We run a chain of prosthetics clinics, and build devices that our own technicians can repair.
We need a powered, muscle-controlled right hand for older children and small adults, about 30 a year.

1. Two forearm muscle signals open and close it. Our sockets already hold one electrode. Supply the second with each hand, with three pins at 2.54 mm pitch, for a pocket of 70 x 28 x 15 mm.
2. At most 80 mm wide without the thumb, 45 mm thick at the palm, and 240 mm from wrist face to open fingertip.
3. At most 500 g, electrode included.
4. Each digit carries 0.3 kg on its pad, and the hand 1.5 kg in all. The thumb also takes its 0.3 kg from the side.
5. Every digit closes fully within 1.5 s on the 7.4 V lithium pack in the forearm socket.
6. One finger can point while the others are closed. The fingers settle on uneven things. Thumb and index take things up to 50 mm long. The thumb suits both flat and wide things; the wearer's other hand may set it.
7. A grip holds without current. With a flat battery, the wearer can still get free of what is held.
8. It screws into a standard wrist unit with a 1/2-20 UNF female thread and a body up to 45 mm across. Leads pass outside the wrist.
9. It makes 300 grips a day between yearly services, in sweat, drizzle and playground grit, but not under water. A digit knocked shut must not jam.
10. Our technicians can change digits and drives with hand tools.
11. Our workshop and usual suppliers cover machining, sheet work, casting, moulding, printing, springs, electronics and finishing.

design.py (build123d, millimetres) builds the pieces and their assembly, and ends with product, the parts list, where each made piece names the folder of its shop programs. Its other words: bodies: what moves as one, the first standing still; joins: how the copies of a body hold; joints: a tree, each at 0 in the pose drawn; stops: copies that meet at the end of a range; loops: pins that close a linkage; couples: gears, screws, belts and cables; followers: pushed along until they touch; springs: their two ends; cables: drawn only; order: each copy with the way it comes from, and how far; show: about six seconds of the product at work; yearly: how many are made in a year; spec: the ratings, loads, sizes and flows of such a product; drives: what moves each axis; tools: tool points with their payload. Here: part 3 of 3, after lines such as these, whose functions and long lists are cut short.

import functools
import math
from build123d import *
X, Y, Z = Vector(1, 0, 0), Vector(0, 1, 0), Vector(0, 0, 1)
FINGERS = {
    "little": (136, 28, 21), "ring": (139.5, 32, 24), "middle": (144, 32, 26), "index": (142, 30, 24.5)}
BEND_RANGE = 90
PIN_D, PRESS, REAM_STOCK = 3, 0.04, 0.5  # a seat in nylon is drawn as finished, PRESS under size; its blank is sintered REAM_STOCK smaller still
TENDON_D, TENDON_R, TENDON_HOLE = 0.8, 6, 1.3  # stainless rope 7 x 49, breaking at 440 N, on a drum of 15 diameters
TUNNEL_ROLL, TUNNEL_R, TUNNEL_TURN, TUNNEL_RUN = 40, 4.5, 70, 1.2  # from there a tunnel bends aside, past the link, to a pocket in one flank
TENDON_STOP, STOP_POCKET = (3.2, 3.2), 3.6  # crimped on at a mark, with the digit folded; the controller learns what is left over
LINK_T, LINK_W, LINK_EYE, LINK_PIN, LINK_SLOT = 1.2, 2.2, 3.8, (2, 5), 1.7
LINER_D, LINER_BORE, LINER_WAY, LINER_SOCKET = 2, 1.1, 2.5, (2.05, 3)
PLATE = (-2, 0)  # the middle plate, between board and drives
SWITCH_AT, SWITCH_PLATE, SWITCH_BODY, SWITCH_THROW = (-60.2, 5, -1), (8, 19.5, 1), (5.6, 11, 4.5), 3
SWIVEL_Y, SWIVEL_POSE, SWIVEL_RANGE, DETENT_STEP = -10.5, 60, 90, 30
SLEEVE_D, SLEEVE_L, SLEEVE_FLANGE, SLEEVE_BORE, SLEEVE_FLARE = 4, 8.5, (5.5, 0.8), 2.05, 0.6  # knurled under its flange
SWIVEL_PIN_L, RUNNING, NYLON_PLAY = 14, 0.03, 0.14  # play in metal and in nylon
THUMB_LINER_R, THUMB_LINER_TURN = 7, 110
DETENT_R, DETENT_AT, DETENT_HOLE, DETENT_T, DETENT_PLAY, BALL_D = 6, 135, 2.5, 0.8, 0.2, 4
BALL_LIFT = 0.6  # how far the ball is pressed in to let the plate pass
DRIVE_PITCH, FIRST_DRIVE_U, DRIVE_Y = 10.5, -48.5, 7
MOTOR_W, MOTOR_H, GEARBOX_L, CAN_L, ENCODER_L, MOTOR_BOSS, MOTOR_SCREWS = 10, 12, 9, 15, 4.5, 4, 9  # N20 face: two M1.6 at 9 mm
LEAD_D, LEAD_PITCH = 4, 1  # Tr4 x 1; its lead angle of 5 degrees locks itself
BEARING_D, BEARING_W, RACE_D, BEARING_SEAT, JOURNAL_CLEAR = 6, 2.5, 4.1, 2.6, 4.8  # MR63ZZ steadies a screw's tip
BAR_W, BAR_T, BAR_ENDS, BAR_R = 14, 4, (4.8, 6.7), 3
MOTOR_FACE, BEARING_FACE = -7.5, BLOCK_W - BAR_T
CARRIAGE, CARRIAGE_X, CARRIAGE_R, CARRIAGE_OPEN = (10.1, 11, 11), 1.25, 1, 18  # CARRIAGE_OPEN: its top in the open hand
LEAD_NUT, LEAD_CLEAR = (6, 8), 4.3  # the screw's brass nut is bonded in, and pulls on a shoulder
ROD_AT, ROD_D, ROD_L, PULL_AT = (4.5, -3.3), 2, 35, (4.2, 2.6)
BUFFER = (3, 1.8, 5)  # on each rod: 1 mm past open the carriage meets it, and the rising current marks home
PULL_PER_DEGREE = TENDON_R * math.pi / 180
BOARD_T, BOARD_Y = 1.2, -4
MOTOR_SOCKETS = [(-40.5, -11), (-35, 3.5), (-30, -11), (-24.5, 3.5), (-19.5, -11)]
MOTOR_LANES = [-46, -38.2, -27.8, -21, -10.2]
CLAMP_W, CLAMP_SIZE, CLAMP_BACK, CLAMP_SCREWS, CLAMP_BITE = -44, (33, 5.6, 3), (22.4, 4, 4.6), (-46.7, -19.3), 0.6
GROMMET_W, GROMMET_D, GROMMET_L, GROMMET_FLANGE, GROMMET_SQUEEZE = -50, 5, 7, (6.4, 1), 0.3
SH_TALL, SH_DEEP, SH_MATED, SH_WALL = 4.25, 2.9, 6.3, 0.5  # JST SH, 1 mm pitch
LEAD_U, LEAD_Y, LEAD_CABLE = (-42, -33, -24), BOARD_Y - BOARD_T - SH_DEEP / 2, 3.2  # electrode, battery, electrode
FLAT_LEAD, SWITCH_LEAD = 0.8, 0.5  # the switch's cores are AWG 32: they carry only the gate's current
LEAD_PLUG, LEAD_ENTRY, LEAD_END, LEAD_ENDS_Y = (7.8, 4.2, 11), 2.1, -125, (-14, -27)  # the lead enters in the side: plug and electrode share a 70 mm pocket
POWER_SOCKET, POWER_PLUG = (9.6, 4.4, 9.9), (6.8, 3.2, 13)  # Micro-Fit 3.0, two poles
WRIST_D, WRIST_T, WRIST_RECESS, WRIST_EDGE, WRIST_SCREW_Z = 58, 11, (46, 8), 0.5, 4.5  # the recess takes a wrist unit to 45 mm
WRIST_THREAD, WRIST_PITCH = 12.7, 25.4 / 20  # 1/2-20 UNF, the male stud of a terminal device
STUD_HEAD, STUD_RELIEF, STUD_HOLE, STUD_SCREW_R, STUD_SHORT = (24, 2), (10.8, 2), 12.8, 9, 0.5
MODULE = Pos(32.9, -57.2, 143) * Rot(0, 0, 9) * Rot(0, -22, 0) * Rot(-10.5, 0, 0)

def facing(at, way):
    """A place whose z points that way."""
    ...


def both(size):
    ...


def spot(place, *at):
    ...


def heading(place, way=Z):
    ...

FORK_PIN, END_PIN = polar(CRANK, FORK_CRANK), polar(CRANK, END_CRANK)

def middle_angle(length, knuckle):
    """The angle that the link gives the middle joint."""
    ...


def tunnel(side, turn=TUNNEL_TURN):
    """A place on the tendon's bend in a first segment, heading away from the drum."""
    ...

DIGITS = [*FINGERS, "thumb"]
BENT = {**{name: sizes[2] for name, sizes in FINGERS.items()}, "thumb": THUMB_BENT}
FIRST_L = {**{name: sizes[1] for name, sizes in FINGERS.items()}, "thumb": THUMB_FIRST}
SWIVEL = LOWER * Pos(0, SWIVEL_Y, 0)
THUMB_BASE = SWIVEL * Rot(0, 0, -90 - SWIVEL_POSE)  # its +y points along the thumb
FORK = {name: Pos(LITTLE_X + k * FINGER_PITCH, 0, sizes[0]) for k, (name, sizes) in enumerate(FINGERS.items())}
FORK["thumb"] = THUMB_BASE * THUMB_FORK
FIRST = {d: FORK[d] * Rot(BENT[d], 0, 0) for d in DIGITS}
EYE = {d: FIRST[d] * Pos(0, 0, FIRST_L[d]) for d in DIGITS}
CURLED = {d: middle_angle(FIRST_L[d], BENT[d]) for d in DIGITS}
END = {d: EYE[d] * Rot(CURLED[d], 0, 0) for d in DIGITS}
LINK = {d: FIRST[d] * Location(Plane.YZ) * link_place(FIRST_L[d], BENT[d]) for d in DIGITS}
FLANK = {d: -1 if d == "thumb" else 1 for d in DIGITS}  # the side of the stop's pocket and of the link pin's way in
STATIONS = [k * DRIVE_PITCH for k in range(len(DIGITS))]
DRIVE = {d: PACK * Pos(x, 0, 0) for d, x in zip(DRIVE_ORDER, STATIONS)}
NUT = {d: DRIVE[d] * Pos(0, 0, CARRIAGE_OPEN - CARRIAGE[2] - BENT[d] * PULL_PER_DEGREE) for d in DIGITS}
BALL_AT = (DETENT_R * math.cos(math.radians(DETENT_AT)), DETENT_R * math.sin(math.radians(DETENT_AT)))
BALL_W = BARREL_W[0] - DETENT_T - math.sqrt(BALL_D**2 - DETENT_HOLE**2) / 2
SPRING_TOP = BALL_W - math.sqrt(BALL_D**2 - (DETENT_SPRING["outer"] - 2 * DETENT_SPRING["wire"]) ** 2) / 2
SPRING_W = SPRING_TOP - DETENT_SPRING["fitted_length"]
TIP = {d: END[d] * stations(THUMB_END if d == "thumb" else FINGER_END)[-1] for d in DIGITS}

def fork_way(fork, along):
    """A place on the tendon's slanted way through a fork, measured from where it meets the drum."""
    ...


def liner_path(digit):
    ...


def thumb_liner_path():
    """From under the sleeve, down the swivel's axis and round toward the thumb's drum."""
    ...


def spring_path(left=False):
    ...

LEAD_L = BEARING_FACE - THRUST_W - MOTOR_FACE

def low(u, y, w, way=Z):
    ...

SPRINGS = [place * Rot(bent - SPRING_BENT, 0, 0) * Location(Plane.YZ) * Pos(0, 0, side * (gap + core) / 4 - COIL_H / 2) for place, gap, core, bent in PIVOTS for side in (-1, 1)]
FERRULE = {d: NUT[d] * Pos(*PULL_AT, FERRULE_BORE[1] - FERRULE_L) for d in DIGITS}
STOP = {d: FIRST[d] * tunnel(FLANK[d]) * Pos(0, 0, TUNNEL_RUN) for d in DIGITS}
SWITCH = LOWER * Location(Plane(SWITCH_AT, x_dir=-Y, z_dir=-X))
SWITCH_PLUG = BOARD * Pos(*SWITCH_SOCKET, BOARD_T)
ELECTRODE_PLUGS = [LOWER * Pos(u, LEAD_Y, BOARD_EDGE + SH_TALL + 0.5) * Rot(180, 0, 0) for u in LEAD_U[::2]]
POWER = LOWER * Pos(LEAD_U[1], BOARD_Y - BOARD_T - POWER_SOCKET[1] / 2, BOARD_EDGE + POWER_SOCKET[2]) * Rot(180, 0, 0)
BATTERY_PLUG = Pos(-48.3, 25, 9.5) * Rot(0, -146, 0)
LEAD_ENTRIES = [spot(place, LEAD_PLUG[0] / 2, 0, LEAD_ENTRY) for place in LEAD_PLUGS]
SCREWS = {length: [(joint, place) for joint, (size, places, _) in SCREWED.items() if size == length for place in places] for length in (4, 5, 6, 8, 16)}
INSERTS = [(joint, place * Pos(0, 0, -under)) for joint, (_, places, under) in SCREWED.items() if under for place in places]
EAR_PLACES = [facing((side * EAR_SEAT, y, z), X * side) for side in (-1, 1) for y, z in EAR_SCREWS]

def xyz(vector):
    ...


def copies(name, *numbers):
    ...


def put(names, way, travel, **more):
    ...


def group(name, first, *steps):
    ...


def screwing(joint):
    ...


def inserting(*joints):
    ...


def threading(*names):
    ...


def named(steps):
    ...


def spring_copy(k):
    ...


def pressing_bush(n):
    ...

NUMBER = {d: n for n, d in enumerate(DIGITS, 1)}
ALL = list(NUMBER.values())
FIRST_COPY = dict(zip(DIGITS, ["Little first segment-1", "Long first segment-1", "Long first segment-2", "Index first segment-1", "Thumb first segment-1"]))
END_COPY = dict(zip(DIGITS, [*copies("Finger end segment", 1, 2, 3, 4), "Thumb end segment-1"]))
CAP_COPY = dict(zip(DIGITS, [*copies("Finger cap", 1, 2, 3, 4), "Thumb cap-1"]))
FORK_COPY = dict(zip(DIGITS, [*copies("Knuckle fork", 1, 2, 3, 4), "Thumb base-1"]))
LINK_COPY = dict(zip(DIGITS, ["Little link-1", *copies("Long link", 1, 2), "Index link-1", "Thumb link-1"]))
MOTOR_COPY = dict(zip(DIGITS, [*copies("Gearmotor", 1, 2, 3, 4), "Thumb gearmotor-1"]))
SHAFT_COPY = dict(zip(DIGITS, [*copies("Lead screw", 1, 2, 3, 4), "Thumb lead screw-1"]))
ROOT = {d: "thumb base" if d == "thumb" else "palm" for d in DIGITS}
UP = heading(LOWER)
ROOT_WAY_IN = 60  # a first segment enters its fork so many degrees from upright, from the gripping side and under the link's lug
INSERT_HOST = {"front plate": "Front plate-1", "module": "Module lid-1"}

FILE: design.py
MODULE_COPIES = ["Module lid-1", "Module tray-1", "Electrode board-1", "Pin header-1", "Gain wheel-1", *copies("Skin contact", 1, 2, 3),
                 *named(screwing("module") + screwing("contacts") + inserting("module"))]
GEARING = {d: (75, 85, 410) if d == "thumb" else (50, 56, 625) for d in DIGITS}  # ratio, N mm an ampere above the idle current, rpm at 6 V
IDLE_AMPS, RATED_AMPS, PEAK_AMPS, VOLTS = 0.1, 0.85, 1, 7.4  # rated: for the second that a grip takes; then the screw holds it without current
SCREW_PULL, GUIDE_PASSES, PIVOTS_PASS, LINER_FRICTION, SPRINGS_TAKE, LOADED_SPEED = 2.29, 0.88, 0.88, 0.12, 19, 0.94  # N for each N mm; shares; N mm


def rating(d):
    """At the knuckle, after screw, guide rod, the digit's own liner, pivots and springs. A finger presses with 5 to 6 N at its pad;
    the locked thumb stands against two of them."""
    _, per_ampere, rpm = GEARING[d]
    ways = [liner_path(d) % (k / 60) for k in range(61)]
    turn = sum(a.get_angle(b) for a, b in zip(ways, ways[1:])) + (THUMB_LINER_TURN if d == "thumb" else 0)
    lever = SCREW_PULL * GUIDE_PASSES * math.exp(-LINER_FRICTION * math.radians(turn)) * TENDON_R * PIVOTS_PASS
    rated, peak = (round(((amps - IDLE_AMPS) * per_ampere * lever - SPRINGS_TAKE) / 1000, 2) for amps in (RATED_AMPS, PEAK_AMPS))
    return dict(rated=rated, peak=peak, speed=round(LOADED_SPEED * rpm * VOLTS / 6 / 60 * LEAD_PITCH / PULL_PER_DEGREE))


PAD = (0, -4.5, 7)  # on a cap, where the payload hangs

bodies = {"palm": ["Palm body-1"], "thumb base": ["Thumb base-1", "Detent plate-1", "Thumb base liner-1"], "detent ball": ["Detent ball-1"], "switch": ["Switch slider-1"], "module": MODULE_COPIES}
joints = [
    {"name": "thumb swivel", "type": "hinge", "on": "palm", "moves": "thumb base", "at": xyz(SWIVEL.position), "axis": xyz(-UP), "range": [-SWIVEL_POSE, SWIVEL_RANGE - SWIVEL_POSE], "holds_by": ["Detent ball-1", "Detent plate-1"]},
    {"name": "detent", "type": "slide", "on": "palm", "moves": "detent ball", "at": xyz(spot(SWIVEL, *BALL_AT, BALL_W)), "axis": xyz(UP), "range": [-BALL_LIFT, 0]},
    # The switch's own detent keeps its setting.
    {"name": "main switch", "type": "slide", "on": "palm", "moves": "switch", "at": xyz(SWITCH.position), "axis": xyz(UP), "range": [-SWITCH_THROW, 0], "holds_by": ["Switch-1", "Switch slider-1"]},
    {"name": "module", "type": "slide", "on": "palm", "moves": "module", "at": xyz(MODULE.position), "axis": xyz(heading(MODULE, X)), "range": [0, 60], "loose": True}]
joins = [["Swivel sleeve-1", "Palm body-1", "press"], ["Swivel pin-1", "Palm body-1", "press"], ["Detent plate-1", "Thumb base-1", "glue"], ["Detent sleeve-1", "Palm body-1", "glue"],
         *([f"Skin contact-{n}", "Module tray-1", "glue"] for n in (1, 2, 3)),
         ["Switch-1", "Palm body-1", "snap"], ["Switch hood-1", "Switch-1", "glue"], ["Pin header-1", "Electrode board-1", "solder"], ["Gain wheel-1", "Electrode board-1", "solder"],
         *([f"Grommet-{n}", "Palm body-1", "press"] for n in (1, 2, 3)),
         *([f"Insert M2-{n}", INSERT_HOST.get(joint, "Palm body-1"), "press"] for n, (joint, _) in enumerate(INSERTS, 1)),
         *([f"Insert M3-{n}", "Palm body-1", "press"] for n in (1, 2, 3, 4))]
for kind, count in (("Motor", 5), ("Electrode", 2), ("Switch", 1), ("Power", 1)):
    for n in range(1, count + 1):
        joins += [[f"{kind} socket-{n}", "Controller board-1", "solder"], [f"{kind} plug-{n}", f"{kind} socket-{n}", "press"]]

couples, loops, drives, tools, digit_steps = [], [], [], [], []
stops = [{"joint": "thumb swivel", "at": end, "between": ["Thumb base-1", "Palm body-1"]} for end in joints[0]["range"]]
springs = [{"copy": "Detent spring-1", "from": ["palm", xyz(spot(SWIVEL, *BALL_AT, SPRING_W))], "to": ["detent ball", xyz(spot(SWIVEL, *BALL_AT, SPRING_TOP))]}]
for d, n in NUMBER.items():
    first, end, travel = f"{d} first", f"{d} end", [-BENT[d], BEND_RANGE - BENT[d]]
    curl = [middle_angle(FIRST_L[d], a) - CURLED[d] for a in (0, BEND_RANGE)]
    near, far = (4 * n - 3, 4 * n - 2), (4 * n - 1, 4 * n)  # bushes and springs at the knuckle and at the middle joint
    fork_pin, end_pin, across = f"Link pin-{2 * n - 1}", f"Link pin-{2 * n}", heading(FORK[d], X)
    bodies[ROOT[d]] += [*copies("Pivot bush", *near), fork_pin]
    bodies[first] = [FIRST_COPY[d], f"Knuckle pin-{n}", f"Tendon stop-{n}", *map(spring_copy, near), *copies("Pivot bush", *far)]
    bodies[end] = [END_COPY[d], CAP_COPY[d], f"Middle pin-{n}", end_pin, *map(spring_copy, far)]
    bodies[f"{d} link"] = [LINK_COPY[d]]
    bodies[f"{d} carriage"] = [f"Carriage-{n}", f"Lead nut-{n}", f"Ferrule-{n}"]
    bodies[f"{d} screw"] = [SHAFT_COPY[d], f"Thrust race-{n}", f"Bearing inner ring-{n}"]
    joints += [
        {"name": f"{d} knuckle", "type": "hinge", "on": ROOT[d], "moves": first, "at": xyz(FORK[d].position), "axis": xyz(across), "range": travel},
        {"name": f"{d} middle joint", "type": "hinge", "on": first, "moves": end, "at": xyz(EYE[d].position), "axis": xyz(across), "range": xyz(curl)},
        {"name": f"{d} link", "type": "hinge", "on": ROOT[d], "moves": f"{d} link", "at": xyz(LINK[d].position), "axis": xyz(across)},
        {"name": f"{d} pull", "type": "slide", "on": "palm", "moves": f"{d} carriage", "at": xyz(NUT[d].position), "axis": xyz(-UP), "range": [a * PULL_PER_DEGREE for a in travel]},
        {"name": f"{d} motor", "type": "hinge", "on": "palm", "moves": f"{d} screw", "at": xyz(DRIVE[d].position), "axis": xyz(UP)}]
    loops.append({"between": [f"{d} link", end], "at": xyz(spot(END[d], 0, END_PIN.X, END_PIN.Y)), "axis": xyz(across)})
    couples += [
        {"follows": f"{d} pull", "drive": f"{d} knuckle", "ratio": PULL_PER_DEGREE, "cable": True},
        {"follows": f"{d} motor", "drive": f"{d} pull", "ratio": 360 / LEAD_PITCH, "between": [SHAFT_COPY[d], f"Lead nut-{n}"]}]
    # A drive only closes its digit, and lets the springs open it. Each stops on its own current, so the fingers settle round what they hold.
    drives.append({"joint": f"{d} knuckle", "by": [MOTOR_COPY[d], SHAFT_COPY[d]], **rating(d)})
    stops += [{"joint": f"{d} knuckle", "at": travel[0], "between": [FIRST_COPY[d], FORK_COPY[d]]},
              {"joint": f"{d} middle joint", "at": xyz(curl)[0], "between": [END_COPY[d], FIRST_COPY[d]]}]
    tools.append({"on": CAP_COPY[d], "at": xyz(spot(TIP[d], *PAD)), "payload_kg": 0.3})
    joins += [[CAP_COPY[d], END_COPY[d], "snap"], [f"Knuckle pin-{n}", FIRST_COPY[d], "press"], [f"Middle pin-{n}", END_COPY[d], "press"],
              [fork_pin, FORK_COPY[d], "press"], [end_pin, END_COPY[d], "press"], [f"Guide rod-{n}", "Motor bar-1", "glue"], [f"Lead nut-{n}", f"Carriage-{n}", "glue"], [f"Buffer-{n}", f"Guide rod-{n}", "press"],
              [f"Bearing outer ring-{n}", "Bearing bar-1", "press"], [f"Bearing inner ring-{n}", SHAFT_COPY[d], "glue"]]  # the inner ring: medium retaining compound
    for numbers, cheeks, parent, child in ((near, FORK_COPY[d], ROOT[d], first), (far, FIRST_COPY[d], first, end)):
        for k in numbers:
            joins.append([f"Pivot bush-{k}", cheeks, "press"])
            start, _, tip = spring_path(left=k % 2 == 0)
            springs.append({"copy": spring_copy(k), "from": [parent, xyz(spot(SPRINGS[k - 1], *start))], "to": [child, xyz(spot(SPRINGS[k - 1], *tip))]})
    onto_hubs = lambda numbers: [put(spring_copy(k), across * side, 6) for k, side in zip(numbers, (-1, 1))]
    digit_steps += [
        group(end, END_COPY[d], put(CAP_COPY[d], heading(TIP[d]), 12), put(LINK_COPY[d], -heading(LINK[d], X), 14), put(end_pin, across, 12), *onto_hubs(far)),
        group(first, FIRST_COPY[d], put(f"@{end}", heading(LINK[d], X), 40), put(f"Middle pin-{n}", across, 16), *map(pressing_bush, far), *onto_hubs(near)),
        group(d, FORK_COPY[d], *([put("Detent plate-1", -UP, 6), threading("Thumb base liner-1")] if d == "thumb" else []),
              put(f"@{first}", heading(FORK[d] * Rot(ROOT_WAY_IN, 0, 0)), 22), put(f"Knuckle pin-{n}", across, 18), *map(pressing_bush, near), put(fork_pin, across * FLANK[d], 12))]

# The screws of motors, bars, forks, ears, wrist plate and stud go in with medium thread-locker. Pins, liners, lead screws and the detent are greased.
order = [
    group("bearing bar", "Bearing bar-1", *(put([f"Bearing outer ring-{n}", f"Bearing inner ring-{n}"], UP, 2 * BEARING_W) for n in ALL)),
    *(group(f"carriage {n}", f"Carriage-{n}", put(f"Lead nut-{n}", UP, LEAD_NUT[1] + 2)) for n in ALL),
    group("drive pack", "Motor bar-1", *(put([MOTOR_COPY[d], SHAFT_COPY[d]], -UP, 40) for d in DIGITS), put(copies("Motor screw", *range(1, 11)), UP, 36),
          *(put(f"@carriage {n}", UP, 28) for n in ALL), put(copies("Guide rod", *ALL), UP, ROD_L), put(copies("Buffer", *ALL), UP, 12),
          *(put([f"Thrust race-{n}", f"Thrust seat-{n}"], UP, 10) for n in ALL), put("@bearing bar", UP, 8),  # slid on by hand; it lies on the thrust bearings while the compound cures
          threading(*copies("Ferrule", *ALL))),  # each comes swaged on its tendon, which is fed through carriage and bar on the bench
    *digit_steps,
    group("controller", "Controller board-1", put([*copies("Motor socket", *ALL), *copies("Electrode socket", 1, 2), "Switch socket-1", "Power socket-1"], -Y, 10)),
    group("hand", "Palm body-1", *inserting("upper cover", "cover at swivel", "lower cover", "back shell", "clamp", "board", "forks"),
          *(put(f"Insert M3-{n}", heading(place), 6) for n, place in enumerate(EAR_PLACES, 1)),
          put("@drive pack", Y, 25), *screwing("bars"),
          put("Detent spring-1", UP, 12.5), put("Detent sleeve-1", UP, 7), put("Detent ball-1", UP, 5), put("@thumb", -Y, 30, aside={"Detent ball-1": xyz(UP * -BALL_LIFT)}),
          put("Swivel pin-1", -UP, SWIVEL_PIN_L + 1), put("Swivel sleeve-1", UP, SLEEVE_L + 1),
          *(threading(f"{d.capitalize()} liner-1") for d in DIGITS), *(put(f"@{d}", heading(fork_way(FORK[d], 0)), 30) for d in FINGERS), *screwing("forks"),
          threading(*copies("Tendon stop", *ALL)),  # with a digit folded its tunnel lies in line with its liner: the tendon is pushed through, and out of the flank
          put(["Switch-1", "Switch slider-1"], heading(SWITCH), 10), put("Switch hood-1", heading(SWITCH), 10), put("@controller", -Y, 25), *screwing("board"),
          put([*copies("Motor plug", *ALL), "Switch plug-1"], -Y, 10), put(copies("Electrode plug", 1, 2), -UP, 4), put("Power plug-1", -UP, 7.5),
          put(copies("Grommet", 1, 2, 3), -Y, 10), put("Cable clamp-1", -Y, 10), *screwing("clamp"),
          put("Back shell-1", Y, 20), *screwing("back shell"), put("Lower cover-1", -Y, 15), *screwing("lower cover"), put("Upper cover-1", -Y, 15), *screwing("upper cover"), *screwing("cover at swivel")),
    group("front plate", "Front plate-1", *inserting("front plate")),
    group("module lid", "Module lid-1", *inserting("module")),
    group("electrode board", "Electrode board-1", put("Pin header-1", -heading(MODULE, Y), 6), put("Gain wheel-1", heading(MODULE, Y), 6)),
    group("module", "Module tray-1", put("@electrode board", -heading(MODULE, Y), 10), put(copies("Skin contact", 1, 2, 3), heading(MODULE, Y), 10), *screwing("contacts"),
          put("@module lid", -heading(MODULE, Y), 12), *screwing("module")),
    {"put": ["Wrist plate-1"]}, put("Wrist stud-1", Z, 12), put(copies("Stud screw", 1, 2), Z, 8),
    put("Wrist mount-1", Z, 16), put(copies("Ledge screw", 1, 2, 3, 4), Z, 12), *screwing("wrist plate"), put("@front plate", Z, 55), *screwing("front plate"),
    put("@hand", Z, 40), *(put(f"Ear screw-{n}", heading(place), 12) for n, place in enumerate(EAR_PLACES, 1)),
    put(["Battery plug-1", *copies("Lead plug", 1, 2)], Z, 10), put("@module", heading(MODULE, X), 40)]


def through(body, place):
    """A cable's point, heading along the place's z."""
    return [body, xyz(place.position), xyz(heading(place))]


def tendon(d):
    """From its ferrule in the carriage through the liner, round the drum and through the tunnel to its stop."""
    first = f"{d} first"
    along = lambda body, place, path, count: [through(body, place * facing(path @ (k / count), path % (k / count))) for k in range(count + 1)]
    points = [through(f"{d} carriage", FERRULE[d]), through(f"{d} carriage", NUT[d] * Pos(*PULL_AT, CARRIAGE[2])), *along("palm", Location(), liner_path(d), 12)]
    if d == "thumb":
        points += along("thumb base", THUMB_BASE, thumb_liner_path(), 4)[1:]
    _, y, z = spot(FORK[d].inverse(), *points[-1][1])
    arrival = math.degrees(math.atan2(y, -z) + math.asin(TENDON_R / math.hypot(y, z)))
    points += [through(ROOT[d], FORK[d] * Rot(arrival, 0, 0) * Pos(0, -TENDON_R, 0)), *(through(first, FIRST[d] * tunnel(FLANK[d], turn)) for turn in (0, TUNNEL_TURN)),
               through(first, STOP[d] * Pos(0, 0, TENDON_STOP[1]))]
    return {"d": TENDON_D, "finish": "stainless steel", "through": points}


def motor_lead(k):
    """Six cores, flat: from the encoder round through the middle plate and up over the board."""
    u, lane, (su, sw) = FIRST_DRIVE_U + STATIONS[k], MOTOR_LANES[k], MOTOR_SOCKETS[k]
    rear, top, bend = MOTOR_FACE - GEARBOX_L - CAN_L - ENCODER_L + 1, BOARD_Y - BOARD_T - SH_MATED, 2.6
    way = [((u, DRIVE_Y - 4.5, rear), -Z), (((u + lane) / 2, -1, -39), (lane - u, -6, 0)), ((lane, -9, -33), (0, -1, 2)), ((su, top - bend, sw - bend), Z), ((su, top, sw), Y)]
    if sw > 0:
        way.insert(3, ((su, top - bend, MOTOR_SOCKETS[0][1]), Z))
    return {"d": FLAT_LEAD, "finish": "grey plastic", "through": [through("palm", low(*at, toward)) for at, toward in way]}


def switch_lead(side, finish):
    """From one tag of the switch, through the middle plate and round the foot of its plug, then over to one pole from where the cover stands higher."""
    pole, bend = side * 0.5, 3 * SWITCH_LEAD
    way = [((-3.5, -pole - 6, 3.5), X), ((pole + 2.2, -4, 5.2), (0, 1, 1)), ((pole + 1.1, -1.1, SH_MATED + bend), (-1, 1, 0)), ((pole, 0, SH_MATED), -Z)]
    return {"d": SWITCH_LEAD, "finish": finish, "through": [
        through("palm", SWITCH * facing((0.6, 1.5 + side * 1.5, -SWITCH_BODY[2] - 0.9), X)),
        through("palm", low(SWITCH_AT[0] + 5.4, PLATE[0] - 1, SWITCH_AT[2] + 2 + side * 0.6, -Y)),
        *(through("palm", SWITCH_PLUG * facing(at, toward)) for at, toward in way)]}


def outside_lead(k, plug, finish, *way):
    """From its plug through clamp and grommet, then in a loop through the wrist mount."""
    inside = [through("palm", plug), *(through("palm", low(LEAD_U[k], LEAD_Y, w, -Z)) for w in (CLAMP_W + CLAMP_SIZE[1] / 2, GROMMET_W - GROMMET_L))]
    return {"d": LEAD_CABLE, "finish": finish, "through": inside + [through("palm", facing(at, toward)) for at, toward in way]}


# Supply: 7.4 V from two protected lithium cells in the forearm socket, by the battery lead (two cores of AWG 22) and a 6.3 A fuse.
# VM, 7.4 V, 5 A at most: through the transistor that the main switch gates, so the switch cuts drives and logic together. It feeds three
#   DRV8847; five of their bridges drive one gearmotor each, limited to 1 A and to one second there, over two cores of its flat lead (1 A a pole).
# 3.3 V, 0.12 A, from VM by a regulator: the controller, the five encoders (the other four cores, to interrupt inputs) and the two electrodes
#   (black leads of three cores, to analogue inputs). The controller also reads VM and each motor's current: it finds home on the buffers at
#   0.25 A, sets the grip's force, and under 6.6 V flashes the lamp and allows only opening. The lead screws lock themselves, so there are
#   no brakes; without power a grip is let go by swinging the thumb aside.
# The leads reach the socket outside the wrist, and are plugged in once the hand is screwed on.
cables = [
    *map(tendon, DIGITS), *map(motor_lead, range(len(DIGITS))),
    switch_lead(-1, "red plastic"), switch_lead(1, "black plastic"),
    outside_lead(0, ELECTRODE_PLUGS[0] * Pos(0, 0, SH_MATED), "black rubber", ((-8, -15, 14), (-1, -1.4, 0)), ((-16.5, -20.2, 20), (-1, -0.2, 1)), ((-26, -21.2, 24.4), -X), ((-38, -22, 24), -X),
                 ((-62, -22, 25), (-1, 0, -0.1)), ((-82, -22, 18), (-1, 0, -0.55)), (LEAD_ENTRIES[0], -X)),
    outside_lead(1, POWER * Pos(0, 0, POWER_PLUG[2] + 3), "light grey plastic", ((1.5, 4, 15), Y), ((-6, 16, 22), (-0.6, 0.6, 1)), ((-25, 24, 31), (-1, 0.2, 0)),
                 ((-38, 25, 24), (-0.56, 0, -0.83)), (BATTERY_PLUG.position, heading(BATTERY_PLUG))),
    outside_lead(2, ELECTRODE_PLUGS[1] * Pos(0, 0, SH_MATED), "black rubber", ((11, -17, 15), -Y), ((11, -27.5, 26), Z), ((1, -28, 44), (-1, 0, 0.6)), ((-22, -27, 49), -X),
                 ((-62, -24, 37), (-1, 0, -0.6)), ((-100, -27, 7), (-1, 0, -0.6)), (LEAD_ENTRIES[1], -X))]


def made(folder, material="PA12", finish="white plastic", **more):
    return {"folder": folder, "material": material, "finish": finish, **more}


def bought(name, material, finish, **more):
    return {"bought": name, "material": material, "finish": finish, **more}


def thread(d, pitch, start, end, male=False):
    return {"male": male, "d": d, "pitch": pitch, "from": xyz(start), "to": xyz(end)}


def gearmotor_parts(case, shaft, digit):
    ratio, _, rpm = GEARING[digit]
    name = f"N20 geared DC motor 6 V 1.6 A, {ratio}:1, {rpm} rpm, with encoder and Tr4x1 lead screw shaft that ends in a 3 mm d8 journal"
    return {case: bought(name, "steel", "steel", grams=11, threads=[thread(1.6, 0.35, (0, y, 0), (0, y, -2.6)) for y in both(MOTOR_SCREWS)]),
            shaft: bought(name, "steel", "steel", grams=3, threads=[thread(LEAD_D, LEAD_PITCH, (0, 0, BAR_T + 0.3), (0, 0, LEAD_L), True)])}


def stainless(standard, **more):
    return {"bought": standard, "material": "stainless steel 304", **more}


def knurled_pin(d, length):
    return bought(f"stainless pin {d} x {length} with one end knurled, for plastics", "stainless steel 304", "steel")


BEARING, THRUST = "shielded ball bearing MR63ZZ 3x6x2.5", "thrust ball bearing F3-8M 3x8x3.5"
SLIDE_SWITCH = "snap-in slide switch 30 V 0.5 A"
HEADS = "blackened steel"
pieces = {
    **{name: made(name.lower().replace(" ", "_")) for name in (
        "Wrist mount", "Front plate", "Palm body", "Upper cover", "Lower cover", "Back shell", "Cable clamp", "Knuckle fork", "Thumb base",
        "Little first segment", "Long first segment", "Index first segment", "Thumb first segment", "Finger end segment", "Thumb end segment")},
    "Finger cap": made("finger_cap", "silicone", "white plastic"),
    "Thumb cap": made("thumb_cap", "silicone", "white plastic"),
    "Switch hood": made("switch_hood", "TPU", "white plastic"),
    **{f"{name} link": made(f"{name.lower()}_link", "phosphor bronze", HEADS) for name in ("Little", "Long", "Index", "Thumb")},
    "Pivot bush": made("pivot_bush", "phosphor bronze", HEADS),
    "Return spring": made("return_spring", "stainless spring steel 301", "stainless steel", flexible=True),
    "Left return spring": made("left_return_spring", "stainless spring steel 301", "stainless steel", flexible=True),
    "Detent spring": made("detent_spring", "spring steel", "steel"),
    "Detent plate": made("detent_plate", "stainless spring steel 301", "stainless steel"),
    "Detent sleeve": made("detent_sleeve", "brass C360", "brass"),
    "Swivel sleeve": made("swivel_sleeve", "brass C360", "brass"),
    "Wrist plate": made("wrist_plate", "aluminium 6061-T6", "aluminium"),
    "Wrist stud": made("wrist_stud", "stainless steel 303", "stainless steel", threads=[thread(WRIST_THREAD, WRIST_PITCH, (0, 0, STUD_SHORT), (0, 0, WRIST_T - STUD_RELIEF[1]), True)]),
    "Motor bar": made("motor_bar", "aluminium 6061-T6", "aluminium"),
    "Bearing bar": made("bearing_bar", "aluminium 6061-T6", "aluminium"),
    "Carriage": made("carriage", "aluminium 6061-T6", "aluminium"),
    "Controller board": made("controller_board", "FR4", "green plastic"),
    "Module lid": made("module_lid"),
    "Module tray": made("module_tray"),
    "Electrode board": made("electrode_board", "FR4", "red plastic"),
    "Skin contact": made("skin_contact", "stainless steel 316", "stainless steel"),
    "Pin header": bought("right-angle pin header 1x3, 2.54 mm", "brass", "steel", grams=0.2),
    "Gain wheel": bought("thumbwheel potentiometer 500k, 16 mm", "ABS", "black plastic", grams=1),
    **gearmotor_parts("Gearmotor", "Lead screw", "index"),
    **gearmotor_parts("Thumb gearmotor", "Thumb lead screw", "thumb"),
    "Lead nut": bought(f"round brass lead screw nut Tr4x1, {LEAD_NUT[0]} x {LEAD_NUT[1]}", "brass", "brass", threads=[thread(LEAD_D, LEAD_PITCH, (0, 0, 0), (0, 0, -LEAD_NUT[1]))]),
    "Bearing outer ring": bought(BEARING, "steel", "steel", grams=0.2),
    "Bearing inner ring": bought(BEARING, "steel", "steel", grams=0.1),
    "Thrust race": bought(THRUST, "steel", "steel", grams=0.55),
    "Thrust seat": bought(THRUST, "steel", "steel", grams=0.3),
    "Buffer": bought(f"polyurethane tube {BUFFER[0]} x {BUFFER[1]}, cut to {BUFFER[2]}", "TPU", "black rubber"),
    "Knuckle pin": stainless("ISO2338 3x16", finish=HEADS),
    "Middle pin": stainless("ISO2338 3x14", finish=HEADS),
    "Link pin": stainless(f"ISO2338 {LINK_PIN[0]}x{LINK_PIN[1]}"),
    "Swivel pin": knurled_pin(PIN_D, SWIVEL_PIN_L),
    "Guide rod": bought(f"hardened and ground rod {ROD_D} h6 x {ROD_L}", "bearing steel 100Cr6", "steel"),
    "Detent ball": {"bought": f"BALL {BALL_D}"},
    "Ferrule": bought(f"swaged end stop of a made-up {TENDON_D} mm wire rope", "stainless steel 304", "stainless steel", grams=0.09),
    "Tendon stop": bought(f"copper stop sleeve for {TENDON_D} mm wire rope", "copper", "copper", grams=0.2),
    **{f"{name} liner": bought(f"close-wound stainless cable sheath {LINER_D} x {LINER_BORE}, cut to length", "stainless steel 304", "stainless steel", flexible=True)
       for name in ("Little", "Ring", "Middle", "Index", "Thumb", "Thumb base")},
    **{f"{kind} {half}": bought(f"JST SH {half}, {poles} poles, 1 A", "PA6", "ivory plastic", grams=0.1) for kind, poles in (("Motor", 6), ("Electrode", 3), ("Switch", 2)) for half in ("socket", "plug")},
    **{f"Power {half}": bought(f"Micro-Fit 3.0 {half}, 2 poles, 8 A", "PA6", "black plastic", grams=0.6) for half in ("socket", "plug")},
    "Battery plug": bought("red micro battery plug, 2 poles, 10 A", "PA6", "red plastic", grams=0.4),
    "Lead plug": bought(f"moulded plug 1x3, 2.54 mm, {LEAD_PLUG[2]} mm long, with a polarity rib and its lead in the side", "PA6", "black plastic", grams=0.4),
    "Switch": bought(SLIDE_SWITCH, "PA6", "black plastic", grams=0.8),
    "Switch slider": bought(SLIDE_SWITCH, "PA6", "black plastic", grams=0.1),
    "Grommet": bought("sleeve grommet 3.2 x 5 x 7", "rubber", "black rubber", grams=0.15),
    **{f"Screw M2x{length}": stainless(f"ISO7045 M2x{length}", finish=HEADS) for length in SCREWS},
    "Ear screw": stainless("ISO7045 M3x6"),
    "Ledge screw": stainless("ISO7045 M3x8"),
    "Stud screw": stainless("ISO7045 M3x5"),
    "Motor screw": {"bought": "ISO4762 M1.6x4"},
    "Insert M2": {"bought": "INSERT M2x4"},
    "Insert M3": {"bought": "INSERT M3x4"}}


def grip(swivel, *angles):
    return {"thumb swivel": swivel - SWIVEL_POSE, **{f"{d} knuckle": a - BENT[d] for d, a in zip(DIGITS, angles)}}


product = {
    "name": "Myoelectric prosthetic hand",
    "yearly": 30,
    "pieces": pieces,
    "bodies": bodies,
    "joins": joins,
    "joints": joints,
    "stops": stops,
    "loops": loops,
    "couples": couples,
    "followers": [{"joint": "detent", "between": ["Detent ball-1", "Detent plate-1"], "toward": 1}],
    "springs": springs,
    "drives": drives,
    "tools": tools,
    "cables": cables,
    "order": order,
    "show": [
        {"move": {"little knuckle": 45, "ring knuckle": 42, "middle knuckle": 20}, "seconds": 0.6},
        {"move": {"module": 60}, "seconds": 0.6},
        {"move": grip(0, 0, 0, 0, 0, 0), "seconds": 0.8},
        {"move": grip(0, 75, 75, 75, 75, 20), "seconds": 0.8},
        {"move": grip(0, 75, 75, 75, 0, 0), "seconds": 0.8},
        {"move": grip(90, 0, 0, 0, 0, 0), "seconds": 0.8},
        {"move": grip(90, 45, 42, 38, 34, 46), "seconds": 0.8},
        {"move": grip(SWIVEL_POSE, *BENT.values()), "seconds": 0.8},
        {"move": {"module": 0}, "seconds": 0.5}],
    "spec": {"grams": 400, "volts": VOLTS, "mates": [["Wrist stud-1", "1/2-20"]]}}
